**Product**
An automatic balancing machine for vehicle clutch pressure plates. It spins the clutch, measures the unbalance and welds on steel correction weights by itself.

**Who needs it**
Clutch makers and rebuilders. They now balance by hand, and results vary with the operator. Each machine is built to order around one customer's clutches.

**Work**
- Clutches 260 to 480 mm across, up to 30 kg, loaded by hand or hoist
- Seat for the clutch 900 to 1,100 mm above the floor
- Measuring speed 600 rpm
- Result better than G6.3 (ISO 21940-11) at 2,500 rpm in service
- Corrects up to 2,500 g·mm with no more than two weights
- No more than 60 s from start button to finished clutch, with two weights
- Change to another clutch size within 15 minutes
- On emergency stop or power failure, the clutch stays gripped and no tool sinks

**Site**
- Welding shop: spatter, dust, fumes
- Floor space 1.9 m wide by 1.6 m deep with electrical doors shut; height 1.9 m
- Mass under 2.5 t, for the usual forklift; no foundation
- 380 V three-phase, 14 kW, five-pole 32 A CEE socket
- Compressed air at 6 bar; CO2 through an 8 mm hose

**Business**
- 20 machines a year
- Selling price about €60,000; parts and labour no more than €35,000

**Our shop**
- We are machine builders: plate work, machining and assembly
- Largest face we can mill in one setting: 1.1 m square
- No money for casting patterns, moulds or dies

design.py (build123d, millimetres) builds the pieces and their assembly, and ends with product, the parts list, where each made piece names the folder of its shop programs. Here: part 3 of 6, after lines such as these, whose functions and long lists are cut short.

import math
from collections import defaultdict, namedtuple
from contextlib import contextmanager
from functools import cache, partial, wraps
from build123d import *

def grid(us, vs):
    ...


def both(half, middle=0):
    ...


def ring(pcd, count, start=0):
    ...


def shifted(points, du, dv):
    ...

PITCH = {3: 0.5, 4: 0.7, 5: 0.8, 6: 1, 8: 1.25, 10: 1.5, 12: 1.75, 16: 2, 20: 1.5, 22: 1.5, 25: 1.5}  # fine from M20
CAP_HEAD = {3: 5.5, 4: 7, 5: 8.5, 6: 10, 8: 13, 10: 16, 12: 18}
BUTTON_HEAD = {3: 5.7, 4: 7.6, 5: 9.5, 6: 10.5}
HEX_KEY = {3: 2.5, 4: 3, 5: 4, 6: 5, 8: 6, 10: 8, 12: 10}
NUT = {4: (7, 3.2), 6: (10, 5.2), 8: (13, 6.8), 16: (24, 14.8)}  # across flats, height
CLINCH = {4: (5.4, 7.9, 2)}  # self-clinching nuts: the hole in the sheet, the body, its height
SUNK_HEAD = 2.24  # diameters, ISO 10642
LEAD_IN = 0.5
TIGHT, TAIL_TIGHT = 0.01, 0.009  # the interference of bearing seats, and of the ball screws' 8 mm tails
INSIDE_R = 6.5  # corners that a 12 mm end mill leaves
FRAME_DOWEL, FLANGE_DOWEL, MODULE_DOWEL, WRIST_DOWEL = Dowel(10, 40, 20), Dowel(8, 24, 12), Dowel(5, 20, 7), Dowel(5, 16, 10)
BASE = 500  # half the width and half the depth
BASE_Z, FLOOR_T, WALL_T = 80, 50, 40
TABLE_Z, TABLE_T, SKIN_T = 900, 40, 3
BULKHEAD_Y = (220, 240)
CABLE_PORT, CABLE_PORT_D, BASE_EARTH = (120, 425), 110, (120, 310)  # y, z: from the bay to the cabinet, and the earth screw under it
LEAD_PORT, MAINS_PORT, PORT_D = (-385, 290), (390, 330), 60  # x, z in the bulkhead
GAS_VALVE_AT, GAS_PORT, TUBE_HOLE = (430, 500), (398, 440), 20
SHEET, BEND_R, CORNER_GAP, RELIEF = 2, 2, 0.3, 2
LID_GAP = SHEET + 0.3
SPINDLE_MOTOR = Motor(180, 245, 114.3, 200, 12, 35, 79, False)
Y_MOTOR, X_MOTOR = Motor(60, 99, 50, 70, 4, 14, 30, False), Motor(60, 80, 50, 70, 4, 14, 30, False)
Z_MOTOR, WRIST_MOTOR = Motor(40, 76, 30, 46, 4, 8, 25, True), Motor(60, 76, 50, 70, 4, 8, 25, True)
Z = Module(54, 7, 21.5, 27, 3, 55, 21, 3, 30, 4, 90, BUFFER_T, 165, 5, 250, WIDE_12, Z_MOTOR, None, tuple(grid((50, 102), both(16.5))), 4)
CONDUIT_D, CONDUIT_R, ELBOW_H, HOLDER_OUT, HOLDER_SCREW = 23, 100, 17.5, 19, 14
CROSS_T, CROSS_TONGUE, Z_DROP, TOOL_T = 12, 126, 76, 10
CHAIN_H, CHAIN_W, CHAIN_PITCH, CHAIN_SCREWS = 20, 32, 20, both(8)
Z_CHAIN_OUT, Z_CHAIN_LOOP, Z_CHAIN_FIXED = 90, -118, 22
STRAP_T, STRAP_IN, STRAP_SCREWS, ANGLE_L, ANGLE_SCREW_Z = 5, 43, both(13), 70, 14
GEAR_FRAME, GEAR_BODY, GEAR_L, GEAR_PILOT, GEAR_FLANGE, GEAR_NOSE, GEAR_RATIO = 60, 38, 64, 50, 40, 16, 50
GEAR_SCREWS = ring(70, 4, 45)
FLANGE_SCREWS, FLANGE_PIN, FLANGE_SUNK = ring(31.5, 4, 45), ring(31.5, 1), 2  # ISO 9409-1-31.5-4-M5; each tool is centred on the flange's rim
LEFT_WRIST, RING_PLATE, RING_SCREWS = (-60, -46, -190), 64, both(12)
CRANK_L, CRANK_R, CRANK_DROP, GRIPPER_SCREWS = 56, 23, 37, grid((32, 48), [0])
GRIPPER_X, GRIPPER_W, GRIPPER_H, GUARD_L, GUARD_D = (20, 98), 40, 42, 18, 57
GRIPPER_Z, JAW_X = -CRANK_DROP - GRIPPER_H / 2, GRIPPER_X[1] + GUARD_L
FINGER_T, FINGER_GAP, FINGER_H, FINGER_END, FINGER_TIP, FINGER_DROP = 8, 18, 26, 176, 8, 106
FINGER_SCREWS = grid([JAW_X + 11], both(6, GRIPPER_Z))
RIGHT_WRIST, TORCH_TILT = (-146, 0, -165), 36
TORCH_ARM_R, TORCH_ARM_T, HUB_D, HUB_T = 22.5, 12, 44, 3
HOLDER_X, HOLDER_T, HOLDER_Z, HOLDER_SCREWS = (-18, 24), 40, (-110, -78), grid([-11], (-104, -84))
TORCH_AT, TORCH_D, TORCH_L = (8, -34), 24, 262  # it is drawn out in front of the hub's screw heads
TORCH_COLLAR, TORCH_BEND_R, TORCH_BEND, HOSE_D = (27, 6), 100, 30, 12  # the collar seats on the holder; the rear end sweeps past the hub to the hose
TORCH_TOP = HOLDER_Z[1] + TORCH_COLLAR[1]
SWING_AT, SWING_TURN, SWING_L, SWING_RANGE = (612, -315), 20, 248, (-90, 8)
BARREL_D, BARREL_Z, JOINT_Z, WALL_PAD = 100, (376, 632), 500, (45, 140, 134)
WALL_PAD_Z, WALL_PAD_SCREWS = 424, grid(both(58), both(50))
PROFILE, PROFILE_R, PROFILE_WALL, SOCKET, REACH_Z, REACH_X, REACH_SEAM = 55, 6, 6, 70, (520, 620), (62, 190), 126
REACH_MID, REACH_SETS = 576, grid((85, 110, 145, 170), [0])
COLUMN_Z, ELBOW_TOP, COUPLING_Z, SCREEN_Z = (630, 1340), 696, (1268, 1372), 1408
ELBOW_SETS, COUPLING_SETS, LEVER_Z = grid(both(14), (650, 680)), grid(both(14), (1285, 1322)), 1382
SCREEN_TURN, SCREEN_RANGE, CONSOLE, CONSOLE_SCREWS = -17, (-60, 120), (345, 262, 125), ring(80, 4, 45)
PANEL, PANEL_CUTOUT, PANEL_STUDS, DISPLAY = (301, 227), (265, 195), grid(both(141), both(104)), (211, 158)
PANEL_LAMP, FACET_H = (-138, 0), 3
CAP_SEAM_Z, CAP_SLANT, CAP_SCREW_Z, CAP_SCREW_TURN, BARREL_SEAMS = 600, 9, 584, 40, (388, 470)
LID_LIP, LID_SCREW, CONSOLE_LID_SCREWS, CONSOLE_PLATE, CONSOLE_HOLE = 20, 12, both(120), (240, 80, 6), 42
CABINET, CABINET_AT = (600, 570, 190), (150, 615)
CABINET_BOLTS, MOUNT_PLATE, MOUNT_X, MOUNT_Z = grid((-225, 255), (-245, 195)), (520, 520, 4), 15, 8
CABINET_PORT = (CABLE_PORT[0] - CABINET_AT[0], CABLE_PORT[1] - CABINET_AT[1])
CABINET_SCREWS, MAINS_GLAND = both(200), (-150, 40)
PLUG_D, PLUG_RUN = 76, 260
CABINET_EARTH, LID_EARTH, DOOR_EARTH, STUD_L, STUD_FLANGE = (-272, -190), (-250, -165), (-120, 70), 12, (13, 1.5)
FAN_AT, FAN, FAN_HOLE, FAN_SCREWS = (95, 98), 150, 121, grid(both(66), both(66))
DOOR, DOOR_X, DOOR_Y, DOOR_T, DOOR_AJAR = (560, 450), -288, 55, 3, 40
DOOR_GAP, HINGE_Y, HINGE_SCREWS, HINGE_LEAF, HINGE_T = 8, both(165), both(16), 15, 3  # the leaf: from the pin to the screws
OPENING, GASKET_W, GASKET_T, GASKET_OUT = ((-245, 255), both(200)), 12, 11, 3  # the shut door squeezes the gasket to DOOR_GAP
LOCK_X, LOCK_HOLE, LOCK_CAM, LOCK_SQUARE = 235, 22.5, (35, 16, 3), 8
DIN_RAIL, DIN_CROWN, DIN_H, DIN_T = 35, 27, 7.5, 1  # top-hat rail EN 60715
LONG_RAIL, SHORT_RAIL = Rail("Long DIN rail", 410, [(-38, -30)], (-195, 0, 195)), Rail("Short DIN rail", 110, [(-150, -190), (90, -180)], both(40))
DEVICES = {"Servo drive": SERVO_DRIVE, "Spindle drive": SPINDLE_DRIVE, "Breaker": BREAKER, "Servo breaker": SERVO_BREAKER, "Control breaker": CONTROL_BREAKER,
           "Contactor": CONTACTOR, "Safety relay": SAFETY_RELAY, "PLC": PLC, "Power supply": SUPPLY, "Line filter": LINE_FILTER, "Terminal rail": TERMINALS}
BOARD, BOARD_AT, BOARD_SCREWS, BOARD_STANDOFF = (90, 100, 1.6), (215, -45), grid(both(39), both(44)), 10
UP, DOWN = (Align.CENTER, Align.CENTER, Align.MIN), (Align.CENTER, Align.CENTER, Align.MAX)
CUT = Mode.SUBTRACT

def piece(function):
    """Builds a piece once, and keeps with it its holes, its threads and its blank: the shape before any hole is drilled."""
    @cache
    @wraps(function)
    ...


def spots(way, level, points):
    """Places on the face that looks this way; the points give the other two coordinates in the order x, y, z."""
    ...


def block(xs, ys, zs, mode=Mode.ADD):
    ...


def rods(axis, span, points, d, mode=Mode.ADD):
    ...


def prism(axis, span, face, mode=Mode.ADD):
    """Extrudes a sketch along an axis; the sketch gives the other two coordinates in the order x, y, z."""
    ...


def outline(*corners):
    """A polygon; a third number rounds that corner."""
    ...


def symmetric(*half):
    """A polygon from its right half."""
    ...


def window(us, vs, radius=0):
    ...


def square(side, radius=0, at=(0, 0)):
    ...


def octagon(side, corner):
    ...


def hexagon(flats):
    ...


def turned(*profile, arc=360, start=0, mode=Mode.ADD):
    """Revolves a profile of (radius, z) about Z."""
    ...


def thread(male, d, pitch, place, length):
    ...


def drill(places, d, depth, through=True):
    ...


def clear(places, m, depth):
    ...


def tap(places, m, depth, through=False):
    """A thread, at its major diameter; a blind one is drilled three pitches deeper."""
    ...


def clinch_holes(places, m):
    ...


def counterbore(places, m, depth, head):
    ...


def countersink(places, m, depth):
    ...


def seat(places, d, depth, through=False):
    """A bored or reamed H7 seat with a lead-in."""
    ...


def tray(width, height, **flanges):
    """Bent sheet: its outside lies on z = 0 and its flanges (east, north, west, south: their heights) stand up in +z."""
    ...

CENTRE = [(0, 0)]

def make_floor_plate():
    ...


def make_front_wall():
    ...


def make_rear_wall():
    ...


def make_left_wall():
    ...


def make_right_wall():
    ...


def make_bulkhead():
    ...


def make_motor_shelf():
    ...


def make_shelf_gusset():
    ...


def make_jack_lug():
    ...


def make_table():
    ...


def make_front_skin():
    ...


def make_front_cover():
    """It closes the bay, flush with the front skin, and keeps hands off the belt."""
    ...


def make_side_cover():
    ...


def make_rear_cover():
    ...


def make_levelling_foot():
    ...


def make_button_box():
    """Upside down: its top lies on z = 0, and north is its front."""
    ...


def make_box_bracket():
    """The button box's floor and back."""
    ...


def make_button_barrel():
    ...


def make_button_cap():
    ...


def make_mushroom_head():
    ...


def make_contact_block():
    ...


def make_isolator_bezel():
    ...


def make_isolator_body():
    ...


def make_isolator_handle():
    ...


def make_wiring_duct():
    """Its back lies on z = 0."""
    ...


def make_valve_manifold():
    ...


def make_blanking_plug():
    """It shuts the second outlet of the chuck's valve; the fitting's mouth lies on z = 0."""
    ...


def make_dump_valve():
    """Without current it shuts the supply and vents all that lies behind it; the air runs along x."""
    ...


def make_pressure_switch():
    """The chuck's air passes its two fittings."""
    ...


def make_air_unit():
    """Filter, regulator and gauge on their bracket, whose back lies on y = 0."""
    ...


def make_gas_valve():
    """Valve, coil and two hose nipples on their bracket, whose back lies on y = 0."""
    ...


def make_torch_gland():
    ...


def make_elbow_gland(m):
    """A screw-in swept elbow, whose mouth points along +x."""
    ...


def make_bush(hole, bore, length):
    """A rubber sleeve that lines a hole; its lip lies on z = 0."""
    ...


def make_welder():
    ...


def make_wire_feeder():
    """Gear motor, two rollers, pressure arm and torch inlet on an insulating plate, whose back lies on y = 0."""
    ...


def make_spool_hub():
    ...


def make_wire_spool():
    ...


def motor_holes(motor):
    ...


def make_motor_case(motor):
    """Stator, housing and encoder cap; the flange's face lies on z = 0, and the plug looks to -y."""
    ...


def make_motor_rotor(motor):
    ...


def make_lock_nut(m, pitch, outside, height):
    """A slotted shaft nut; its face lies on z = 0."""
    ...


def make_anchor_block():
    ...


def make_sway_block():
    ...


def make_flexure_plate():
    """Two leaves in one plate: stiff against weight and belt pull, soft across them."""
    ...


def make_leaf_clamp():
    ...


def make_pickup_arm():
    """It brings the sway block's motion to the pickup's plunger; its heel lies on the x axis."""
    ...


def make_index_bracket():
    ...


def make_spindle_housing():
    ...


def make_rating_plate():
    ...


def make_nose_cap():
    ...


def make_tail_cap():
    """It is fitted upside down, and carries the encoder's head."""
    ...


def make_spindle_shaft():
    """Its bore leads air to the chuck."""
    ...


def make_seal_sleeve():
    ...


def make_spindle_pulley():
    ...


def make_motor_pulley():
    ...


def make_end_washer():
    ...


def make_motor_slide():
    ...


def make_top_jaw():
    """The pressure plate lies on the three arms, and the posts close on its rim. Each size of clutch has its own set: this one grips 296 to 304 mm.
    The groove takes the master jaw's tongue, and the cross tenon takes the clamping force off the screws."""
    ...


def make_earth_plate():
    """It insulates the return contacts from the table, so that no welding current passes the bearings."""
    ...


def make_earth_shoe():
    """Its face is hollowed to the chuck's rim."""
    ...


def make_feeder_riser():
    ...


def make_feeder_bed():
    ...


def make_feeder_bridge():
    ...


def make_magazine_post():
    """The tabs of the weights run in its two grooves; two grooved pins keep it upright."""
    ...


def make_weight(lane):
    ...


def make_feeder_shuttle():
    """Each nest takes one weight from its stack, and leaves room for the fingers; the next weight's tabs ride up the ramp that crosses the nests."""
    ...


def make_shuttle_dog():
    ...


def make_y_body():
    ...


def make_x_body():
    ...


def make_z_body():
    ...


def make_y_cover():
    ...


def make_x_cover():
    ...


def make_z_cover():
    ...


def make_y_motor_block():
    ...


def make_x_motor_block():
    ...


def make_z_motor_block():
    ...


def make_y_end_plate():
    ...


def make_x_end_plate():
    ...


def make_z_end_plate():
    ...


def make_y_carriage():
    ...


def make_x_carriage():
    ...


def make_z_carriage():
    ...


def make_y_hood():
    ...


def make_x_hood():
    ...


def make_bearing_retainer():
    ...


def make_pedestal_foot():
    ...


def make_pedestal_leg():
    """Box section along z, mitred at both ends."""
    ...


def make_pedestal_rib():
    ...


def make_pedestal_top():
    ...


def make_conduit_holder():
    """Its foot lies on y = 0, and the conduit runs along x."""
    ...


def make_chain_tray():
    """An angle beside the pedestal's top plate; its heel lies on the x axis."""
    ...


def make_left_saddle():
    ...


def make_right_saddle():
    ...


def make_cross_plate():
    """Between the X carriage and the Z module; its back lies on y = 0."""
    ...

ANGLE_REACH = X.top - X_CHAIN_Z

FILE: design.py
@piece
def make_chain_angle():
    """Its short leg lies on y = 0, and a chain's end lies on the long one, along or across it."""
    with BuildPart() as angle:
        block(both(CHAIN_W / 2), (0, ANGLE_L), (-STRAP_T, 0))
        block(both(CHAIN_W / 2), (0, STRAP_T), (-STRAP_T, 20))
        clear(spots("+Y", STRAP_T, grid(CHAIN_SCREWS, [ANGLE_SCREW_Z])), 4, STRAP_T)
        tap(spots("+Z", 0, shifted(grid(CHAIN_SCREWS, [0]) + grid([0], CHAIN_SCREWS), 0, ANGLE_REACH)), 4, STRAP_T, through=True)
    return angle.part


@piece
def make_fixed_strap():
    """It reaches out along +x to the Z chain's fixed end; it is turned over for the other arm."""
    inner, outer = both(CHAIN_W / 2, Z_CHAIN_OUT)
    with BuildPart() as strap:
        prism("Y", both(STRAP_T / 2), outline((STRAP_IN - 7, -20, 3), (outer, -20, 3), (outer, Z_CHAIN_FIXED + 16, 3),
                                              (inner, Z_CHAIN_FIXED + 16, 3), (inner, 20, 3), (STRAP_IN - 7, 20, 3)))
        clear(spots("-Y", -STRAP_T / 2, grid([STRAP_IN], STRAP_SCREWS)), 4, STRAP_T)
        tap(spots("-Y", -STRAP_T / 2, shifted(grid([0], CHAIN_SCREWS), Z_CHAIN_OUT, Z_CHAIN_FIXED)), 4, STRAP_T, through=True)
    return strap.part


@piece
def make_moving_strap():
    screws = [(y, x) for x, y in Z.ear_holes if y > 0]
    with BuildPart() as strap:
        prism("Y", both(STRAP_T / 2), window((Z.ear - 10, Z_CHAIN_OUT + CHAIN_W / 2), both(Z.carriage / 2 - 5), 3))
        clear(spots("-Y", -STRAP_T / 2, screws), Z.ear_screw, STRAP_T)
        tap(spots("-Y", -STRAP_T / 2, grid([Z_CHAIN_OUT], CHAIN_SCREWS)), 4, STRAP_T, through=True)
    return strap.part


@piece
def make_chain(fixed, moving, radius, inserts):
    """A chain whose loop turns about the y axis, with its fixed run below and its moving run above, both toward -x; their lengths reach to the middle of the end links."""
    outer, inner, half = radius + CHAIN_H / 2, radius - CHAIN_H / 2, CHAIN_W / 2

    def loop(r0, r1, back, ys, mode):
        bend = lambda r: [(r * math.sin(a) / math.cos(math.pi / 12), -r * math.cos(a) / math.cos(math.pi / 12)) for a in (math.pi * (k + 0.5) / 6 for k in range(6))]
        prism("Y", ys, outline((back - fixed, -r1), *bend(r1), (back - moving, r1), (back - moving, r0), *reversed(bend(r0)), (back - fixed, -r0)), mode)

    with BuildPart() as chain:
        loop(inner, outer, 16, both(half), Mode.ADD)
        loop(inner + 1.5, outer - 1.5, 15, both(half - 2), CUT)
        with Locations(*[Rot(0, a, 0) * Pos(radius, 0, 0) for a in range(-60, 61, 30)]):
            Box(CHAIN_H + 4, CHAIN_W - 4, 7, mode=CUT)
        gaps = [(-x, side * radius) for side, run in ((-1, fixed), (1, moving)) for x in range(CHAIN_PITCH // 2, int(run) - 26, CHAIN_PITCH)]
        if gaps:
            with Locations(*[(x, 0, z) for x, z in gaps]):  # between the links' crossbars
                Box(8, CHAIN_W - 4, CHAIN_H, mode=CUT)
            with Locations(*[(x, y, z) for x, z in gaps for y in both(half)]):
                Box(1.5, 1.5, CHAIN_H, mode=CUT)
        for run, z in ((fixed, -outer), (moving, inner)):  # end brackets
            block((-run - 14, 17 - run), both(half), (z, z + 3))
            block((-run - 16, 14 - run), both(half - 2), (z + 3, z + CHAIN_H), CUT)
        fixed_end, moving_end = (spots("+Z", z + 3, shifted(grid(CHAIN_SCREWS, [0]), -run, 0)) for run, z in ((fixed, -outer), (moving, inner)))
        clear(moving_end, 4, 3)
        if inserts:
            bosses = shifted(grid(CHAIN_SCREWS, [0]), -fixed, 0)
            rods("Z", (-outer, 5 - outer), bosses, 9)
            tap(spots("+Z", 5 - outer, bosses), 4, 5, through=True)
        else:
            clear(fixed_end, 4, 3)
    return chain.part


# ---------------------------------------------------------------- wrists and tools

SLIDER_SCREWS = [(y, x) for x, y in Z.ear_holes]


@piece
def make_gearhead_case():
    with BuildPart() as case:
        prism("Z", (-GEAR_BODY, 0), octagon(GEAR_FRAME, 2))
        rods("Z", (-GEAR_L, 5), CENTRE, GEAR_PILOT - 0.04)
        prism("Z", (-GEAR_L, 8 - GEAR_L), octagon(GEAR_FRAME, 2))
        rods("Z", (8 - GEAR_L, -GEAR_BODY), CENTRE, 56)
        turned((0, 5), (GEAR_FLANGE / 2 + 0.05, 5), (GEAR_FLANGE / 2 + 0.05, -10), (22.05, -10), (22.05, -34.1), (10.05, -34.1), (10.05, -40), (13, -40), (13, 4 - GEAR_L),
               (WRIST_MOTOR.pilot / 2, 4 - GEAR_L), (WRIST_MOTOR.pilot / 2, -GEAR_L), (0, -GEAR_L), mode=CUT)
        tap(spots("+Z", 0, GEAR_SCREWS), 5, 12)
        tap(spots("-Z", -GEAR_L, motor_holes(WRIST_MOTOR)), 4, 8, through=True)
    return case.part


@piece
def make_gearhead_output():
    """Planet carrier and output flange, in the unit's own bearings."""
    rim = GEAR_FLANGE / 2 - 0.01
    with BuildPart() as output:
        turned((0, GEAR_NOSE), (rim - LEAD_IN, GEAR_NOSE), (rim, GEAR_NOSE - LEAD_IN),
               (rim, -10.05), (22, -10.05), (22, -34), (4.1, -34), (4.1, -20), (0, -20))
        tap(spots("+Z", GEAR_NOSE, FLANGE_SCREWS), 5, 11)
        seat(spots("+Z", GEAR_NOSE, CENTRE), 20, 3)
        seat(spots("+Z", GEAR_NOSE, FLANGE_PIN), WRIST_DOWEL.d, WRIST_DOWEL.deep)
    return output.part


@piece
def make_gearhead_sun():
    bore, tip = WRIST_MOTOR.shaft / 2, WRIST_MOTOR.reach - GEAR_L + 1
    with BuildPart() as sun:
        turned((0, -20.5), (4, -20.5), (4, -34.2), (10, -34.2), (10, -40.1), (12, -40.1), (12, -56), (bore, -56), (bore, tip), (0, tip))
        block((0, 12), both(0.5), (-56, -44), CUT)  # the slit of its clamping hub
    return sun.part


@piece
def make_gripper_plate():
    """On the left Z slider; its back lies on y = 0."""
    x, _, z = LEFT_WRIST
    half, top, link = Z.ear, Z.carriage / 2, z + CRANK_R + 2
    with BuildPart() as plate:
        prism("Y", (-TOOL_T, 0), outline((half, top), (-half, top), (-half, link + 18, INSIDE_R), (x - 12, link + 18, 3),
                                         (x - 12, z - RING_PLATE / 2), (x + 12, z - RING_PLATE / 2), (x + 12, link, 3.5), (half, link, 3)))
        for slot in both(13):
            prism("Y", (-TOOL_T, 0), window(both(4, slot), (-120, -36), 3.5), CUT)
        clear(spots("-Y", -TOOL_T, SLIDER_SCREWS), Z.ear_screw, TOOL_T)
        clear(spots("-Y", -TOOL_T, grid([x + TOOL_T / 2], [z + dz for dz in RING_SCREWS])), 5, TOOL_T)
    return plate.part


@piece
def make_wrist_plate():
    """It carries the left gearhead, whose axis is x."""
    back = -TOOL_T - LEFT_WRIST[1]
    with BuildPart() as plate:
        prism("X", (0, TOOL_T), outline((back, -RING_PLATE / 2), (back, RING_PLATE / 2), (-RING_PLATE / 2, RING_PLATE / 2, 3), (-RING_PLATE / 2, -RING_PLATE / 2, 3)))
        seat(spots("-X", 0, CENTRE), GEAR_PILOT, TOOL_T, through=True)
        countersink(spots("+X", TOOL_T, GEAR_SCREWS), 5, TOOL_T)
        tap(spots("+Y", back, grid([TOOL_T / 2], RING_SCREWS)), 5, 8)
    return plate.part


@piece
def make_gripper_crank():
    """It insulates the gripper, so that no welding current finds a way through the arm's rails and the spindle's bearings."""
    with BuildPart() as crank:
        rods("X", (0, CRANK_L), CENTRE, 2 * CRANK_R)
        block((0, CRANK_L), both(CRANK_R), (-CRANK_DROP, 0))
        counterbore(spots("+X", CRANK_L, FLANGE_SCREWS), 5, CRANK_L, CRANK_L - 13)
        seat(spots("-X", 0, CENTRE), GEAR_FLANGE, FLANGE_SUNK)
        drill(spots("-X", FLANGE_SUNK, FLANGE_PIN), WRIST_DOWEL.d + 0.05, 8, through=False)
        tap(spots("-Z", -CRANK_DROP, GRIPPER_SCREWS), 5, 15)
    return crank.part


@piece
def make_gripper_body():
    low = -CRANK_DROP - GRIPPER_H
    with BuildPart() as body:
        prism("X", GRIPPER_X, window(both(GRIPPER_W / 2), (low, -CRANK_DROP), 3))
        counterbore(spots("-Z", low, GRIPPER_SCREWS), 5, GRIPPER_H, 5)
    return body.part


@piece
def make_gripper_guide():
    with BuildPart() as guide:
        prism("X", (GRIPPER_X[1], JAW_X), Pos(0, GRIPPER_Z) * octagon(GUARD_D, 13))
        prism("Y", both(GUARD_D / 2), Pos(JAW_X, GRIPPER_Z) * outline((0, -4.05), (0, 4.05), (-8.05, 7.05), (-8.05, -7.05)), CUT)
    return guide.part


@piece
def make_gripper_jaw():
    """Symmetric about z = 0; a finger is screwed to its face on y = 0."""
    with BuildPart() as jaw:
        prism("Y", (0, 7), Pos(JAW_X, 0) * outline((-8, -7), (0, -4), (1, -4), (1, -10), (18, -10), (18, 10), (1, 10), (1, 4), (0, 4), (-8, 7)))
        clear(spots("+Y", 7, shifted(FINGER_SCREWS, 0, -GRIPPER_Z)), 4, 7)
    return jaw.part


@piece
def make_finger():
    top, low, tip = GRIPPER_Z + FINGER_H / 2, GRIPPER_Z - FINGER_H / 2, FINGER_END - FINGER_TIP
    with BuildPart() as finger:
        prism("Y", both(FINGER_T / 2), outline((JAW_X + 2, low), (tip - 5, low, 3.5), (tip - 5, low - 14), (tip, -FINGER_DROP + 6), (tip, -FINGER_DROP), (FINGER_END, -FINGER_DROP),
                                              (FINGER_END, top - 5), (FINGER_END - 5, top), (JAW_X + 2, top)))
        tap(spots("-Y", -FINGER_T / 2, FINGER_SCREWS), 4, FINGER_T, through=True)
    return finger.part


@piece
def make_torch_plate():
    """On the right Z slider; its back lies on y = 0."""
    x, _, z = RIGHT_WRIST
    half, top, side = Z.ear, Z.carriage / 2, RING_PLATE / 2 + 1
    with BuildPart() as plate:
        prism("Y", (-TOOL_T, 0), outline((half, top), (-half, top), (-half, -top, 12), (-62, -66, 20), (x - side, -96, 3), (x - side, z - side, 3), (x + side, z - side, 3),
                                         (x + side, -106, INSIDE_R), (-half, -116, 5), (-half + 4, -top - 3, INSIDE_R), (half, -top - 3)))
        seat(spots("+Y", 0, [(x, z)]), GEAR_PILOT, TOOL_T, through=True)
        countersink(spots("-Y", -TOOL_T, shifted(GEAR_SCREWS, x, z)), 5, TOOL_T)
        clear(spots("-Y", -TOOL_T, SLIDER_SCREWS), Z.ear_screw, TOOL_T)
    return plate.part


@piece
def make_torch_arm():
    r = TORCH_ARM_R
    with BuildPart() as arm:
        prism("Y", (-TORCH_ARM_T, 0), window(both(r), (HOLDER_Z[0] - 2, 0), 4))
        rods("Y", (-TORCH_ARM_T, 0), CENTRE, 2 * r)
        block(both(r), (-TORCH_ARM_T, 0), (-r, 0))
        clear(spots("+Y", 0, FLANGE_SCREWS), 5, TORCH_ARM_T)
        seat(spots("+Y", 0, CENTRE), GEAR_FLANGE, FLANGE_SUNK)
        drill(spots("+Y", 0, FLANGE_PIN), WRIST_DOWEL.d + 0.05, TORCH_ARM_T)
        countersink(spots("+Y", 0, HOLDER_SCREWS), 5, TORCH_ARM_T)
    return arm.part

@piece
def make_hub_disc():
    with BuildPart() as disc:
        rods("Z", (0, HUB_T), CENTRE, HUB_D)
        clear(spots("+Z", HUB_T, FLANGE_SCREWS), 5, HUB_T)
    return disc.part


@piece
def make_torch_holder():
    """It insulates the torch, so that no welding current finds a way through the arm's rails and the spindle's bearings."""
    with BuildPart() as holder:
        prism("Z", HOLDER_Z, window(HOLDER_X, (-TORCH_ARM_T - HOLDER_T, -TORCH_ARM_T), 3))
        seat(spots("+Z", HOLDER_Z[1], [TORCH_AT]), TORCH_D, HOLDER_Z[1] - HOLDER_Z[0], through=True)
        tap(spots("+Y", -TORCH_ARM_T, HOLDER_SCREWS), 5, 15)
        tap(spots("-X", HOLDER_X[0], [(TORCH_AT[1], sum(HOLDER_Z) / 2)]), 8, TORCH_AT[0] - HOLDER_X[0] - TORCH_D / 2 + 1, through=True)
    return holder.part


@piece
def make_star_knob():
    with BuildPart() as knob:
        turned((0, -20), (3.4, -20), (4, -19.4), (4, 0), (8, 0), (9, 8), (21, 12), (21, 22, 4), (0, 24))
        with Locations((0, 0, 16)), PolarLocations(24, 5):
            Cylinder(8, 20, mode=CUT)
        thread(True, 8, PITCH[8], Pos(0, 0, 0), 20)
    return knob.part


def torch_bend(outside, bore):
    """A tube that sweeps from the torch's collar toward +x."""
    with BuildSketch(Plane.XY.offset(TORCH_TOP), mode=Mode.PRIVATE) as section:
        Circle(outside / 2)
        Circle(bore / 2, mode=CUT)
    revolve(section.sketch, Axis((TORCH_BEND_R, 0, TORCH_TOP), (0, 1, 0)), TORCH_BEND)


@piece
def make_torch():
    """Hose connector, collar, barrel, neck, gas nozzle and contact tip, with the wire's way through them."""
    r, collar = TORCH_D / 2 - 0.03, TORCH_COLLAR[0] / 2
    with BuildPart() as torch:
        turned((1, TORCH_TOP), (collar, TORCH_TOP), (collar, HOLDER_Z[1]), (r, HOLDER_Z[1]), (r, -116), (7.5, -128), (6, 36 - TORCH_L), (7, 34 - TORCH_L), (6, -TORCH_L),
               (4.5, -TORCH_L), (4.5, 22 - TORCH_L), (3, 22 - TORCH_L), (2, 1 - TORCH_L), (1, 1 - TORCH_L))
        torch_bend(HOSE_D + 2, 2)
    return torch.part


@piece
def make_torch_boot():
    with BuildPart() as boot:
        torch_bend(TORCH_D - 2, HOSE_D + 2)
    return boot.part


# ---------------------------------------------------------------- screen arm

def profile_section(play=0):
    return square(PROFILE + 2 * play, PROFILE_R + play)


def stop_slot(z, turns, mode=CUT):
    """The arc in which a stop pin of 6 mm runs."""
    turned((36.9, z[0]), (43.1, z[0]), (43.1, z[1]), (36.9, z[1]), arc=turns[1] - turns[0], start=turns[0], mode=mode)
    rods("Z", z, [ring(80, 1, a)[0] for a in turns], 6.2, mode)


def facets(corners, peak):
    """A low pyramid on each side of a socket."""
    for side in (-1, 1):
        base = Plane.XZ.offset(-side * SOCKET / 2) * outline(*corners)
        loft([base.face(), Vertex(peak[0], side * (SOCKET / 2 + FACET_H), peak[1])], ruled=True)


def cap_screw(sunk=0):
    return [Rot(0, 0, CAP_SCREW_TURN) * p for p in spots("-X", sunk - BARREL_D / 2, [(0, CAP_SCREW_Z)])]


@piece
def make_wall_joint():
    (thickness, width, height), wall, r = WALL_PAD, BASE - SWING_AT[0], BARREL_D / 2
    with BuildPart() as joint:
        prism("X", (wall, wall + thickness), window(both(width / 2), both(height / 2, WALL_PAD_Z), 12))
        prism("X", (wall + thickness, 0), window(both(36), both(46, WALL_PAD_Z), 14))
        seams = [p for z in BARREL_SEAMS for p in ((r, z - 1), (r - 1, z), (r, z + 1))]
        turned((0, BARREL_Z[0] - 4), (r - 8, BARREL_Z[0] - 4), (r, BARREL_Z[0] + 4), *seams, (r, JOINT_Z - 22),
               (r - 2, JOINT_Z - 20), (r - 2, JOINT_Z - 16), (r + 1, JOINT_Z - 15), (r + 1, JOINT_Z), (0, JOINT_Z))
        turned((0, JOINT_Z), (30.05, JOINT_Z), (30.05, JOINT_Z - 24), (34, JOINT_Z - 24), (34, BARREL_Z[0] + 8), (0, BARREL_Z[0] + 8), mode=CUT)
        rods("X", (wall, 0), [(0, WALL_PAD_Z)], 56, CUT)
        stop_slot((JOINT_Z - 8, JOINT_Z), [SWING_TURN + a for a in SWING_RANGE])
        counterbore(spots("+X", wall + thickness, shifted(WALL_PAD_SCREWS, 0, WALL_PAD_Z)), 8, thickness, thickness - 15)
    return joint.part


@piece
def make_swing_joint():
    r, top = BARREL_D / 2, BARREL_Z[1]
    with BuildPart() as joint:
        turned((0, JOINT_Z + 0.1), (r, JOINT_Z + 0.1), (r, top - 22), (r - 12, top - 12, 10), (0, top - 8))
        with Locations(Pos(0, 0, CAP_SEAM_Z) * Rot(0, -CAP_SLANT, 0)):  # the seam of its cap
            Box(2 * BARREL_D, 2 * BARREL_D, 1.2, mode=CUT)
        rods("Z", (JOINT_Z + 1, top - 22), CENTRE, BARREL_D - 2)
        prism("X", (0, REACH_SEAM - 1), window(both(SOCKET / 2), REACH_Z, 9))
        low, high = REACH_Z[0] + 10, REACH_Z[1] - 10
        facets(((r - 8, low), (REACH_SEAM - 3, low), (REACH_SEAM - 3, high), (r - 8, high)), (REACH_SEAM - 20, REACH_MID))
        turned((0, JOINT_Z + 1), (30, JOINT_Z + 1), (30, JOINT_Z - 24.1), (33, JOINT_Z - 24.1), (33, JOINT_Z - 30), (0, JOINT_Z - 30))
        rods("Z", (JOINT_Z - 7, JOINT_Z + 1), [(40, 0)], 6)
        rods("Z", (JOINT_Z - 30, REACH_MID + 26), CENTRE, 52, CUT)
        prism("X", (0, REACH_X[0]), square(46, 6, (0, REACH_MID)), CUT)
        prism("X", (REACH_X[0], REACH_SEAM), Pos(0, REACH_MID) * profile_section(0.1), CUT)
        tap(spots("+Z", REACH_Z[1], REACH_SETS[:2]), 8, REACH_Z[1] - REACH_MID - PROFILE / 2, through=True)
        tap(cap_screw(), 8, 12)
    return joint.part


@piece
def make_arm_elbow():
    (low, high), outer, inner = REACH_Z, SWING_L + SOCKET / 2, SWING_L - SOCKET / 2
    with BuildPart() as elbow:
        prism("Y", both(SOCKET / 2), outline((REACH_SEAM + 1, low), (outer - 46, low), (outer, low + 50), (outer, ELBOW_TOP),
                                             (inner, ELBOW_TOP), (inner, high + 14), (inner - 14, high), (REACH_SEAM + 1, high)))
        fillet([e for e in elbow.edges() if abs(e.center().Y) > SOCKET / 2 - 1 and REACH_SEAM + 2 < e.center().X and e.center().Z < ELBOW_TOP - 1], 7)
        prism("Z", (ELBOW_TOP - 6, ELBOW_TOP), square(SOCKET + 4, 9, (SWING_L, 0)))  # lip
        facets(((REACH_SEAM + 4, low + 8), (outer - 50, low + 8), (inner - 18, high - 8), (REACH_SEAM + 4, high - 8)), (inner - 30, REACH_MID))
        facets(((inner + 8, high + 10), (outer - 8, low + 56), (outer - 8, ELBOW_TOP - 10), (inner + 8, ELBOW_TOP - 10)), (SWING_L, COLUMN_Z[0] + 15))
        prism("X", (REACH_SEAM, REACH_X[1]), Pos(0, REACH_MID) * profile_section(0.1), CUT)
        prism("Z", (COLUMN_Z[0], ELBOW_TOP), Pos(SWING_L, 0) * profile_section(0.1), CUT)
        prism("Y", both(22), outline((REACH_X[1], REACH_MID - 23), (SWING_L - 5, REACH_MID - 23),
                                     (SWING_L + 23, REACH_MID + 5), (SWING_L + 23, COLUMN_Z[0]), (SWING_L - 23, COLUMN_Z[0]),
                                     (SWING_L - 23, REACH_MID + 35), (SWING_L - 35, REACH_MID + 23), (REACH_X[1], REACH_MID + 23)), CUT)
        tap(spots("+Z", high, REACH_SETS[2:]), 8, high - REACH_MID - PROFILE / 2, through=True)
        tap(spots("-X", inner, ELBOW_SETS), 8, (SOCKET - PROFILE) / 2, through=True)
    return elbow.part


def arm_profile(length):
    with BuildPart() as profile:
        prism("Z", (0, length), profile_section())
        prism("Z", (0, length), profile_section(-PROFILE_WALL), CUT)
    return profile.part


@piece
def make_arm_reach():
    return arm_profile(REACH_X[1] - REACH_X[0])


@piece
def make_arm_column():
    return arm_profile(COLUMN_Z[1] - COLUMN_Z[0])


@piece
def make_top_coupling():
    (low, high), r = COUPLING_Z, BARREL_D / 2
    with BuildPart() as coupling:
        prism("Z", (low, high - 20), square(SOCKET, 9))
        turned((0, high - 42), (SOCKET / 2 - 1, high - 42), (r, high - 18), (r, high), (26, high), (26, high + 18), (29, high + 18), (29, high + 23), (0, high + 23))
        prism("Z", (low, COLUMN_Z[1]), profile_section(0.1), CUT)
        rods("Z", (low, high + 23), CENTRE, 42, CUT)
        stop_slot((high - 8, high), [SCREEN_TURN - SWING_TURN + a + 180 for a in SCREEN_RANGE])
        tap(spots("-X", -SOCKET / 2, COUPLING_SETS), 8, (SOCKET - PROFILE) / 2, through=True)
    return coupling.part


@piece
def make_screen_flange():
    low, r = COUPLING_Z[1] + 0.1, BARREL_D / 2
    with BuildPart() as flange:
        turned((26.05, low), (r + 1, low), (r + 1, SCREEN_Z), (21, SCREEN_Z), (21, low + 23), (29.1, low + 23), (29.1, low + 17.8), (26.05, low + 17.8))
        rods("Z", (low - 7, low), [(-40, 0)], 6)
        tap(spots("+Z", SCREEN_Z, CONSOLE_SCREWS), 6, 12)
        tap(spots("+X", r + 1, [(0, LEVER_Z)]), 8, r - 24, through=True)
    return flange.part


@piece
def make_clamping_lever():
    with BuildPart() as lever:
        turned((0, -30), (3.4, -30), (4, -29.4), (4, 0), (7, 0), (7, 6), (11, 7), (10, 30, 3), (0, 30))
        prism("Y", both(4), outline((0, 12), (76, 34, 2), (74, 42, 2), (0, 26)))
        thread(True, 8, PITCH[8], Pos(0, 0, 0), 30)
    return lever.part


def lid_screws(width, height, z, places):
    return [p for way, y in zip(("-Y", "+Y"), both(height / 2)) for p in spots(way, y, grid(places, [z]))]


@piece
def make_console():
    """Its front lies on z = 0, and north is its underside."""
    width, height, depth = CONSOLE
    with BuildPart() as console:
        tray(width, height, east=depth, west=depth, north=depth, south=depth)
        prism("Z", (0, SHEET), window(both(PANEL_CUTOUT[0] / 2), both(PANEL_CUTOUT[1] / 2), 3), CUT)
        clear(spots("-Z", 0, PANEL_STUDS), 4, SHEET)
        drill(spots("+Y", height / 2, [(0, depth / 2)]), CONSOLE_HOLE, SHEET)
        clear(spots("+Y", height / 2, shifted(CONSOLE_SCREWS, 0, depth / 2)), 6, SHEET)
        clear(lid_screws(width, height, depth - LID_SCREW, CONSOLE_LID_SCREWS), 4, SHEET)
    return console.part


@piece
def make_console_plate():
    """It stiffens the console's floor over the flange."""
    length, depth, thickness = CONSOLE_PLATE
    with BuildPart() as plate:
        prism("Z", (0, thickness), window(both(length / 2), both(depth / 2), 6))
        drill(spots("+Z", thickness, CENTRE), CONSOLE_HOLE, thickness)
        clear(spots("+Z", thickness, CONSOLE_SCREWS), 6, thickness)
    return plate.part


def lid_nuts(width, height, places):
    return lid_screws(width, height - 2 * SHEET, LID_SCREW, places)


def lid(width, height):
    """It fits inside a tray, flanges first."""
    tray(width - 2 * LID_GAP, height - 2 * SHEET, east=LID_LIP, west=LID_LIP, north=LID_LIP, south=LID_LIP)


@piece
def make_console_lid():
    with BuildPart() as back:
        lid(*CONSOLE[:2])
        clinch_holes(lid_nuts(*CONSOLE[:2], CONSOLE_LID_SCREWS), 4)
    return back.part


@piece
def make_touch_panel():
    with BuildPart() as panel:
        prism("Z", (-7, 0), window(both(PANEL[0] / 2), both(PANEL[1] / 2), 4))
        chamfer(panel.edges().group_by(Axis.Z)[0], 2)
        prism("Z", (0, 46), window(both(PANEL_CUTOUT[0] / 2 - 1), both(PANEL_CUTOUT[1] / 2 - 1), 4))
        block(both(DISPLAY[0] / 2 + 1.2), both(DISPLAY[1] / 2 + 1.2), (-7, -3), CUT)
        rods("Z", (-7, -6), [PANEL_LAMP], 4, CUT)  # power lamp
        rods("Z", (0, 10), PANEL_STUDS, 4)
        for stud in spots("+Z", 10, PANEL_STUDS):
            thread(True, 4, PITCH[4], stud, 10)
    return panel.part


@piece
def make_display_glass():
    with BuildPart() as glass:
        block(both(DISPLAY[0] / 2), both(DISPLAY[1] / 2), (-5, -3))
    return glass.part


# ---------------------------------------------------------------- electrical cabinet

def filter_nuts():
    return [p for way, x in zip(("-X", "+X"), both(CABINET[0] / 2)) for p in spots(way, x, shifted(FAN_SCREWS, *FAN_AT))]


@piece
def make_cabinet():
    width, height, depth = CABINET
    with BuildPart() as cabinet:
        tray(width, height, east=depth, west=depth, north=depth, south=depth)
        prism("X", both(width / 2), square(FAN_HOLE, 3, FAN_AT), CUT)  # the air leaves through a filter at the rear
        rods("Z", (0, SHEET), [CABINET_PORT], CABLE_PORT_D, CUT)
        clear(spots("-Z", 0, CABINET_BOLTS), 8, SHEET)
        clear(lid_screws(width, height, depth - LID_SCREW, CABINET_SCREWS), 4, SHEET)
        drill(spots("-Y", -height / 2, [MAINS_GLAND]), 25.5, SHEET)
        clinch_holes(filter_nuts(), 4)
    return cabinet.part


HINGE_HOLES = [y + dy for y in HINGE_Y for dy in HINGE_SCREWS]
CAM_Z = -DOOR_T - DOOR_GAP - SHEET  # from the door's outside to the lid's inside


def opening(out):
    """The lid's opening, grown by so much."""
    (x0, x1), (y0, y1) = OPENING
    return window((x0 - out, x1 + out), (y0 - out, y1 + out), 6 + out)


@piece
def make_cabinet_lid():
    """Turned over about x: its y points down."""
    with BuildPart() as front:
        lid(*CABINET[:2])
        prism("Z", (0, SHEET), Pos(0, -DOOR_Y) * opening(0), CUT)
        clinch_holes(lid_nuts(*CABINET[:2], CABINET_SCREWS), 4)
        clear(spots("-Z", 0, shifted(grid([HINGE_LEAF], HINGE_HOLES), DOOR_X, -DOOR_Y)), 4, SHEET)
    return front.part


@piece
def make_door_gasket():
    with BuildPart() as gasket:
        prism("Z", (0, GASKET_T), opening(GASKET_OUT + GASKET_W))
        prism("Z", (0, GASKET_T), opening(GASKET_OUT), CUT)
    return gasket.part


@piece
def make_cabinet_door():
    """Its inside lies on x = 0, and z runs away from the hinges."""
    width, height = DOOR
    with BuildPart() as door:
        prism("X", (-DOOR_T, 0), window(both(height / 2), (7, 7 + width), 4))
        clear(spots("+X", 0, grid(HINGE_HOLES, [HINGE_LEAF])), 4, DOOR_T)
        drill(spots("+X", 0, [(0, LOCK_X - DOOR_X)]), LOCK_HOLE, DOOR_T)
    return door.part


@piece
def make_hinge_fixed():
    """The pin lies on the y axis; a lug stops the other leaf at a right angle."""
    half = DOOR_GAP / 2
    with BuildPart() as leaf:
        block((-half - 3, 22), both(25), (-half, HINGE_T - half))
        block((-half, 5), both(8.2), (-half, HINGE_T - half), CUT)
        block((-half - 3, -half), both(25), (-half, 6.5))
        for ys in ((-25, -8.2), (8.2, 25)):
            rods("Y", ys, CENTRE, DOOR_GAP - 0.2)
        rods("Y", both(25), CENTRE, 3)
        tap(spots("-Z", -half, grid([HINGE_LEAF], HINGE_SCREWS)), 4, HINGE_T, through=True)
    return leaf.part


@piece
def make_hinge_moving():
    half = DOOR_GAP / 2
    with BuildPart() as leaf:
        block((-half, HINGE_T - half), both(25), (half + 1, 22))
        block((-half, HINGE_T - half), both(8), (0, half + 1))
        rods("Y", both(8), CENTRE, DOOR_GAP - 0.4)
        rods("Y", both(8), CENTRE, 3.1, CUT)
        tap(spots("-X", -half, grid(HINGE_SCREWS, [HINGE_LEAF])), 4, HINGE_T, through=True)
    return leaf.part


@piece
def make_lock_housing():
    """Its collar lies on the door, on z = 0; an arc in the collar stops the handle after a quarter turn."""
    with BuildPart() as housing:
        turned((6.05, CAM_Z + 0.1), (11, CAM_Z + 0.1), (11, 0), (14, 0), (14, 4, 1), (6.05, 4))
        turned((7.4, 1), (10.6, 1), (10.6, 4), (7.4, 4), arc=90, mode=CUT)
        rods("Z", (1, 4), [(9, 0), (0, 9)], 3.1, CUT)
        thread(True, 22, PITCH[22], Pos(0, 0, 0), -CAM_Z - 1)
    return housing.part


@piece
def make_lock_handle():
    with BuildPart() as handle:
        turned((0, CAM_Z), (6, CAM_Z), (6, 4.05), (12, 4.05), (12, 9, 1), (0, 9))
        prism("X", both(4), symmetric((10, 9), (25, 16, 2), (25, 30, 4)))
        rods("Z", (1.5, 5), [(9, 0)], 3)
        prism("Z", (CAM_Z - LOCK_CAM[2] + 0.2, CAM_Z), square(LOCK_SQUARE - 0.05))
        tap(spots("-Z", CAM_Z - LOCK_CAM[2] + 0.2, CENTRE), 5, 9)
    return handle.part


@piece
def make_lock_cam():
    """It points along -y while the lock is open; its bevelled tip draws the door onto the gasket."""
    length, width, thickness = LOCK_CAM
    with BuildPart() as cam:
        prism("Z", (CAM_Z - thickness, CAM_Z), window(both(width / 2), (-length, width / 2), 4))
        prism("Y", (-length, -14), outline((2, CAM_Z), (width / 2, CAM_Z - 2), (width / 2, CAM_Z)), CUT)
        prism("Z", (CAM_Z - thickness, CAM_Z), square(LOCK_SQUARE), CUT)
    return cam.part


@piece
def make_lock_ring():
    with BuildPart() as nut:
        prism("Z", (0, 4), hexagon(27))
        tap(spots("+Z", 4, CENTRE), 22, 4, through=True)
    return nut.part


def filter_grille():
    """A louvred grille that seats on z = 0, with the frame for its mat."""
    prism("Z", (0, 10), square(FAN, 4))
    prism("Z", (-8, 0), square(FAN_HOLE - 1, 4))
    rods("Z", (-8, 4), CENTRE, 114, CUT)
    block(both(58), both(3), (-8, -4))
    with Locations((0, 0, 4)), GridLocations(12, 1, 10, 1):
        Box(6, FAN - 12, 6, align=UP, mode=CUT)
    counterbore(spots("+Z", 10, FAN_SCREWS), 4, 10, 6)


@piece
def make_filter_fan():
    with BuildPart() as fan:
        filter_grille()
        prism("Z", (-38, -8), square(FAN_HOLE - 1, 4))
        rods("Z", (-38, -8), CENTRE, 114, CUT)
        rods("Z", (-34, -4), CENTRE, 44)
        with Locations((0, 0, -20)), PolarLocations(38, 7), Locations(Rot(35, 0, 0)):
            Box(36, 26, 1.5)
    return fan.part


@piece
def make_outlet_filter():
    with BuildPart() as outlet:
        filter_grille()
    return outlet.part


@piece
def make_filter_mat():
    with BuildPart() as mat:
        rods("Z", (-4, 4), CENTRE, 114)
    return mat.part


def device_screws(device):
    return [] if device.clips else grid([0], both(device.height / 2 + 6))


def rail_screws(rail):
    return [p for at in rail.at for p in shifted(grid(rail.screws, [0]), *at)]


@piece
def make_din_rail(length, screws):
    """Its back lies on z = 0."""
    crown, brim = DIN_CROWN / 2, DIN_RAIL / 2
    with BuildPart() as rail:
        prism("X", both(length / 2), symmetric((crown, 0), (crown, DIN_H - DIN_T), (brim, DIN_H - DIN_T), (brim, DIN_H), (crown - DIN_T, DIN_H), (crown - DIN_T, DIN_T)))
        clear(spots("+Z", DIN_T, grid(screws, [0])), 4, DIN_T)
    return rail.part


@piece
def make_mounting_plate():
    width, height, thickness = MOUNT_PLATE
    with BuildPart() as plate:
        prism("Z", (0, thickness), window(both(width / 2, MOUNT_X), both(height / 2), 5))
        rods("Z", (0, thickness), [CABINET_PORT], CABLE_PORT_D, CUT)
        clear(spots("+Z", thickness, CABINET_BOLTS), 8, thickness)
        tap(spots("+Z", thickness, [p for device in DEVICES.values() for at in device.places for p in shifted(device_screws(device), *at)]), 4, thickness, through=True)
        tap(spots("+Z", thickness, rail_screws(LONG_RAIL) + rail_screws(SHORT_RAIL)), 4, thickness, through=True)
        tap(spots("+Z", thickness, shifted(BOARD_SCREWS, *BOARD_AT)), 3, thickness, through=True)
    return plate.part


@piece
def make_spacer():
    with BuildPart() as spacer:
        turned((4.2, 0), (8, 0), (8, MOUNT_Z - SHEET), (4.2, MOUNT_Z - SHEET))
    return spacer.part


@piece
def make_device(name):
    """A unit of the control on its two feet or with its groove for the rail, with a display and rows of terminals on its front."""
    width, height, depth, _, clips = DEVICES[name]
    with BuildPart() as device:
        prism("Z", (4 * clips, depth - 10), window(both(width / 2), both(height / 2), 2))
        block(both(width / 2 - 3), (height / 10, height / 3), (depth - 10, depth - 8))
        for y in both(height * 0.42):
            block(both(width / 2 - 3), both(height * 0.05, y), (depth - 10, depth))
        if clips:
            prism("X", both(width / 2), symmetric((DIN_RAIL / 2 - 2, 0), (DIN_RAIL / 2 - 2, DIN_H - DIN_T), (DIN_RAIL / 2, DIN_H - DIN_T), (DIN_RAIL / 2, DIN_H)), CUT)
        else:
            block(both(9), both(height / 2 + 12), (0, 3))
            clear(spots("+Z", 3, device_screws(DEVICES[name])), 4, 3)
    return device.part


@piece
def make_measuring_board():
    width, height, thickness = BOARD
    with BuildPart() as board:
        block(both(width / 2), both(height / 2), (0, thickness))
        drill(spots("+Z", thickness, BOARD_SCREWS), 3.2, thickness)
    return board.part


@piece
def make_standoff():
    with BuildPart() as standoff:
        prism("Z", (0, BOARD_STANDOFF), hexagon(5.5))
        rods("Z", (-6, 0), CENTRE, 3)
        thread(True, 3, PITCH[3], Pos(0, 0, 0), 6)
        tap(spots("+Z", BOARD_STANDOFF, CENTRE), 3, 6)
    return standoff.part


@piece
def make_mains_gland():
    with BuildPart() as gland:
        turned((8, -10), (12.5, -10), (12.5, 0), (14, 0), (14, 26, 5), (8, 26))
        prism("Z", (0, 6), hexagon(30))
        rods("Z", (0, 6), CENTRE, 16, CUT)
        thread(True, 25, PITCH[25], Pos(0, 0, 0), 10)
    return gland.part


@piece
def make_mains_plug():
    with BuildPart() as plug:  # IEC 60309, 32 A, 3P + N + E
        r = PLUG_D / 2
        turned((0, 0), (16, 0), (19, 30), (30, 45), (34, 115), (r, 118), (r, 128), (31.7, 128), (31.7, 174), (28.7, 174), (28.7, 129), (0, 129))
        rods("Z", (129, 172), ring(30.3, 5), 6)
    return plug.part


@piece
def make_gland_nut():
    with BuildPart() as nut:
        prism("Z", (0, 3.5), hexagon(30))
        tap(spots("+Z", 3.5, CENTRE), 25, 3.5, through=True)
    return nut.part


# ---------------------------------------------------------------- fasteners

@piece
def make_screw(kind, m, length):
    r, tip = m / 2, min(0.12 * m, 0.6)
    if kind == "ISO4762":
        head, top, key = [(r, 0), (CAP_HEAD[m] / 2, 0), (CAP_HEAD[m] / 2, 0.9 * m), (0.45 * CAP_HEAD[m], m)], m, HEX_KEY[m]
    elif kind == "ISO7380":
        head, top, key = [(r, 0), (BUTTON_HEAD[m] / 2, 0), (BUTTON_HEAD[m] / 2, 0.08 * m), (0.42 * BUTTON_HEAD[m], 0.3 * m), (0.42 * m, 0.55 * m)], 0.55 * m, 0.63 * m
    elif kind == "ISO10642":
        head, top, key = [(r, r - SUNK_HEAD * r), (SUNK_HEAD * r, 0)], 0, 0.63 * m
    else:
        head, top, key = [(r, 0)], 0, m / 2
    with BuildPart() as screw:
        turned((0, -length), (r - tip, -length), (r, tip - length), *head, (0, top))
        prism("Z", (top - (0.55 if kind == "ISO4762" else 0.35) * m, top), hexagon(key), CUT)
    return screw.part


@piece
def make_dowel(d, length):
    """Its lead lies on z = 0; it is m6."""
    r, lead = (d + TIGHT) / 2, 0.16 * d
    with BuildPart() as pin:
        turned((0, 0), (r - lead * math.tan(math.radians(15)), 0), (r, lead), (r, length, 0.08 * d), (0, length))
    return pin.part


@piece
def make_nut(m):
    flats, height = NUT[m]
    with BuildPart() as nut:
        prism("Z", (0, height), hexagon(flats))
        rods("Z", (0, height), CENTRE, m, CUT)
    return nut.part


@piece
def make_clinch_nut(m):
    shank, body, height = CLINCH[m]
    with BuildPart() as nut:
        turned((m / 2, -0.9), (shank / 2, -0.9), (shank / 2, 0), (body / 2, 0), (body / 2, height), (m / 2, height))
    return nut.part


@piece
def make_washer(size):
    bore, outside, thickness = size
    with BuildPart() as washer:
        turned((bore / 2, 0), (outside / 2, 0), (outside / 2, thickness), (bore / 2, thickness))
    return washer.part


@piece
def make_weld_stud():
    flange, thickness = STUD_FLANGE
    with BuildPart() as stud:
        turned((0, 0), (flange / 2, 0), (flange / 2, thickness), (3, thickness), (3, STUD_L - 0.6), (2.4, STUD_L), (0, STUD_L))
        thread(True, 6, PITCH[6], Pos(0, 0, STUD_L), STUD_L - thickness)
    return stud.part


# ---------------------------------------------------------------- parts list

S235, DC01, C45, AL, PROFILE_AL = "mild steel S235", "steel DC01", "steel C45", "aluminium 6061-T6", "aluminium 6063-T6"
PAINT, ARM_GREY, BLACK_STEEL, BLACK_AL = "#e0e2d8 paint", "#b4b8b6 paint", "blackened steel", "black anodised"
SHAPES, PIECES = {}, {}


def made(name, make, material, finish, **more):
    SHAPES[name] = make
    PIECES[name] = {"folder": name.lower().replace(" ", "_"), "material": material, "finish": finish, **more}


def bought(name, make, sold_as, material, finish, grams, **more):
    SHAPES[name] = make
    PIECES[name] = {"bought": sold_as, "material": material, "finish": finish, "grams": grams, **more}


made("Floor plate", make_floor_plate, S235, "#9a9c94 paint")
made("Front wall", make_front_wall, S235, PAINT)
made("Rear wall", make_rear_wall, S235, PAINT)
made("Left wall", make_left_wall, S235, PAINT)
made("Right wall", make_right_wall, S235, PAINT)
made("Bulkhead", make_bulkhead, S235, "#6a6b66 paint")
made("Motor shelf", make_motor_shelf, S235, "#242624 paint")
made("Shelf gusset", make_shelf_gusset, S235, "#242624 paint")
made("Jack lug", make_jack_lug, S235, "#242624 paint")
made("Table", make_table, S235, "bright steel")
made("Front skin", make_front_skin, DC01, PAINT)
made("Front cover", make_front_cover, DC01, PAINT)
made("Side cover", make_side_cover, DC01, PAINT)
made("Rear cover", make_rear_cover, DC01, PAINT)
made("Button box", make_button_box, DC01, "#a9acae paint")
made("Box bracket", make_box_bracket, S235, "#a9acae paint")
made("Isolator bezel", make_isolator_bezel, AL, "#cfd0c4 paint")
made("Anchor block", make_anchor_block, C45, BLACK_STEEL)
made("Sway block", make_sway_block, C45, BLACK_STEEL)
made("Flexure plate", make_flexure_plate, "alloy steel 42CrMo4", BLACK_STEEL)
made("Leaf clamp", make_leaf_clamp, C45, BLACK_STEEL)
made("Index bracket", make_index_bracket, S235, BLACK_STEEL)
made("Spindle housing", make_spindle_housing, C45, "#dcdfca paint")
made("Nose cap", make_nose_cap, C45, BLACK_STEEL)
made("Tail cap", make_tail_cap, C45, BLACK_STEEL)
made("Spindle shaft", make_spindle_shaft, "alloy steel 42CrMo4", "bright steel")
made("Seal sleeve", make_seal_sleeve, C45, "bright steel")
made("Spindle pulley", make_spindle_pulley, C45, "grey steel")
made("Motor pulley", make_motor_pulley, C45, "grey steel")
made("End washer", make_end_washer, S235, "zinc steel")
made("Motor slide", make_motor_slide, S235, BLACK_STEEL)
made("Top jaw", make_top_jaw, C45, BLACK_STEEL)
made("Earth plate", make_earth_plate, "phenolic laminate", "black plastic")
made("Earth shoe", make_earth_shoe, "copper", "copper")
made("Feeder riser", make_feeder_riser, S235, BLACK_STEEL)
made("Feeder bed", make_feeder_bed, C45, BLACK_STEEL)
made("Feeder bridge", make_feeder_bridge, C45, BLACK_STEEL)
made("Feeder shuttle", make_feeder_shuttle, C45, BLACK_STEEL)
made("Shuttle dog", make_shuttle_dog, AL, BLACK_AL)
made("Magazine post", make_magazine_post, C45, BLACK_STEEL)
for lane, letter in enumerate("ABCD"):
    made("Weight " + letter, partial(make_weight, lane), S235, "grey steel")
made("Pedestal foot", make_pedestal_foot, S235, PAINT)
made("Pedestal leg", make_pedestal_leg, S235, PAINT)
made("Pedestal rib", make_pedestal_rib, S235, PAINT)
made("Pedestal top", make_pedestal_top, S235, PAINT)
made("Y body", make_y_body, PROFILE_AL, "aluminium")
made("X body", make_x_body, PROFILE_AL, "aluminium")
made("Z body", make_z_body, PROFILE_AL, "aluminium")
made("Y cover", make_y_cover, PROFILE_AL, "aluminium")
made("X cover", make_x_cover, PROFILE_AL, "aluminium")
made("Z cover", make_z_cover, PROFILE_AL, "aluminium")
made("Y motor block", make_y_motor_block, AL, "aluminium")
made("X motor block", make_x_motor_block, AL, "aluminium")
made("Z motor block", make_z_motor_block, AL, "aluminium")
made("Y end plate", make_y_end_plate, AL, "#e6e4de paint")
made("X end plate", make_x_end_plate, AL, "aluminium")
made("Z end plate", make_z_end_plate, AL, "aluminium")
made("Y carriage", make_y_carriage, AL, BLACK_AL)
made("X carriage", make_x_carriage, AL, BLACK_AL)
made("Z carriage", make_z_carriage, AL, BLACK_AL)
made("Y hood", make_y_hood, "PA12", "#5e6064 plastic")
made("X hood", make_x_hood, "PA12", "#5e6064 plastic")
made("Bearing retainer", make_bearing_retainer, AL, "aluminium")
made("Chain tray", make_chain_tray, PROFILE_AL, "aluminium")
made("Chain angle", make_chain_angle, PROFILE_AL, "aluminium")
made("Left saddle", make_left_saddle, AL, "aluminium")
made("Right saddle", make_right_saddle, AL, "aluminium")
made("Cross plate", make_cross_plate, AL, BLACK_AL)
made("Fixed strap", make_fixed_strap, S235, PAINT)
made("Moving strap", make_moving_strap, S235, PAINT)
made("Gripper plate", make_gripper_plate, AL, BLACK_AL)
made("Wrist plate", make_wrist_plate, AL, BLACK_AL)
made("Gripper crank", make_gripper_crank, "phenolic laminate", "black plastic")
made("Finger", make_finger, "copper", "nickel")
made("Torch plate", make_torch_plate, AL, BLACK_AL)
made("Torch arm", make_torch_arm, AL, BLACK_AL)
made("Hub disc", make_hub_disc, "stainless steel 304", "stainless steel")
made("Torch holder", make_torch_holder, "phenolic laminate", "black plastic")
made("Arm reach", make_arm_reach, PROFILE_AL, "aluminium")
made("Arm column", make_arm_column, PROFILE_AL, "aluminium")
made("Console", make_console, DC01, "#eceded paint")
made("Console lid", make_console_lid, DC01, "#eceded paint")
made("Cabinet", make_cabinet, DC01, "#cfd2ca paint")
made("Cabinet lid", make_cabinet_lid, DC01, "#cfd2ca paint")
made("Cabinet door", make_cabinet_door, DC01, "#bfc1b8 paint")
made("Mounting plate", make_mounting_plate, S235, "zinc steel")
made("Measuring board", make_measuring_board, "FR4", "green")
made("Console plate", make_console_plate, S235, "zinc steel")
made("Rating plate", make_rating_plate, "stainless steel 304", "stainless steel")
made("Pickup arm", make_pickup_arm, S235, BLACK_STEEL)

STEEL, RACE = "steel", "bearing steel"
bought("Levelling foot", make_levelling_foot, "machine foot M16 x 80, base 80, 800 kg", STEEL, "zinc steel", 620)
BUTTON = "pilot push button 22 mm"
bought("Button barrel", make_button_barrel, BUTTON, "PA6", "black plastic", 12)
for colour, look in (("Green", "#1e9a64 plastic"), ("Red", "#c81e24 plastic"), ("White", "white plastic")):
    bought(colour + " cap", make_button_cap, BUTTON, "PC", look, 3)
bought("Stop barrel", make_button_barrel, "emergency stop button 22 mm, 40 mm head, 2 NC", "PA6", "black plastic", 14)
bought("Stop head", make_mushroom_head, "emergency stop button 22 mm, 40 mm head, 2 NC", "PA6", "#c81e34 plastic", 14)
bought("Contact block", make_contact_block, "contact block with M22 ring nut, 1 NO 2 NC, 10 A", "PA6", "grey plastic", 30)
ISOLATOR = "main isolator switch 3 pole 40 A, lockable, with terminal covers"
bought("Isolator body", make_isolator_body, ISOLATOR, "PA6", "#e0b414 plastic", 220)
bought("Isolator handle", make_isolator_handle, ISOLATOR, "PA6", "#a8181c plastic", 35)
bought("Wiring duct", make_wiring_duct, "slotted wiring duct 48 x 40", "PVC", "#4a4c4a plastic", 330)
bought("Valve manifold", make_valve_manifold, "manifold with five 5/2 solenoid valves 24 V 2.5 W", "aluminium", "aluminium", 950)
bought("Blanking plug", make_blanking_plug, "blanking plug for a 4 mm push-in fitting", "PA6", "black plastic", 0.6)
bought("Dump valve", make_dump_valve, "3/2 soft-start and exhaust solenoid valve with silencer, normally closed, 24 V 2.5 W", "aluminium", "dark grey paint", 210)

bought("Pressure switch", make_pressure_switch, "air pressure switch 24 V, set to 0.3 bar, with two 4 mm fittings", "aluminium", "dark grey paint", 110)
bought("Air unit", make_air_unit, "air filter regulator with shut-off valve and gauge G1/4", "aluminium", "grey paint", 420)
bought("Gas valve", make_gas_valve, "2/2 solenoid valve for shielding gas, 24 V 6 W, with 8 mm hose nipples", "brass", "brass", 260)
bought("Torch gland", make_torch_gland, "cable gland M20 x 1.5 for 7 to 13 mm", "PA6", "black plastic", 12)
bought("Conduit elbow", partial(make_elbow_gland, 25), "conduit elbow M25", "PA6", "black plastic", 22)
bought("Lead elbow", partial(make_elbow_gland, 20), "cable elbow M20", "PA6", "black plastic", 14)
bought("Conduit holder", make_conduit_holder, f"holder for corrugated conduit {CONDUIT_D}", "PA6", "black plastic", 6)
for name, sizes, look, grams in (("Grommet", (PORT_D, 44, BULKHEAD_Y[1] - BULKHEAD_Y[0]), "grey rubber", 35), ("Cable bush", (12, 7, SHEET + SKIN_T + WALL_T), "black rubber", 4),
                                 ("Tube bush", (TUBE_HOLE, 16, WALL_T), "black rubber", 6),
                                 ("Port sleeve", (CABLE_PORT_D, 102, MOUNT_Z + MOUNT_PLATE[2] + WALL_T), "black rubber", 90)):
    bought(name, partial(make_bush, *sizes), "cable grommet sleeve {} x {} x {}".format(*sizes), "rubber", look, grams)
bought("Welder", make_welder, "CO2 inverter welding source 380 V 250 A", STEEL, "#30508c paint", 38000)
bought("Wire feeder", make_wire_feeder, "wire feeder 24 V 60 W for 0.8 mm wire, on an insulating base plate", "aluminium", "dark grey paint", 2600)
bought("Spool hub", make_spool_hub, "spool hub 51 mm with brake", "PA6", "black plastic", 230)
bought("Spool nut", partial(make_lock_nut, 40, 3, 76, 12), "hand nut M40 x 3 for a spool hub", "PA6", "black plastic", 40)
bought("Wire spool", make_wire_spool, "welding wire 0.8 mm on D200 spool, 5 kg", STEEL, "copper", 5300)
for name, motor, sold_as, grams in (("Spindle", SPINDLE_MOTOR, "AC servo motor 180, 380 V 3 kW 19 N m 1500 rpm, with encoder", 20500),
                                    ("Y", Y_MOTOR, "AC servo motor 60, 220 V 400 W 1.27 N m 3000 rpm, with absolute encoder", 1200),
                                    ("X", X_MOTOR, "AC servo motor 60, 220 V 200 W 0.64 N m 3000 rpm, with absolute encoder", 820),
                                    ("Z", Z_MOTOR, "AC servo motor 40, 220 V 100 W 0.32 N m 3000 rpm, with brake and absolute encoder", 600),
                                    ("Wrist", WRIST_MOTOR, "flat AC servo motor 60, 220 V 100 W 0.32 N m 3000 rpm, with brake and absolute encoder", 790)):
    bought(name + " motor", partial(make_motor_case, motor), sold_as, STEEL, "#18181a paint", round(0.75 * grams))
    bought(name + " rotor", partial(make_motor_rotor, motor), sold_as, STEEL, "bright steel", round(0.25 * grams))
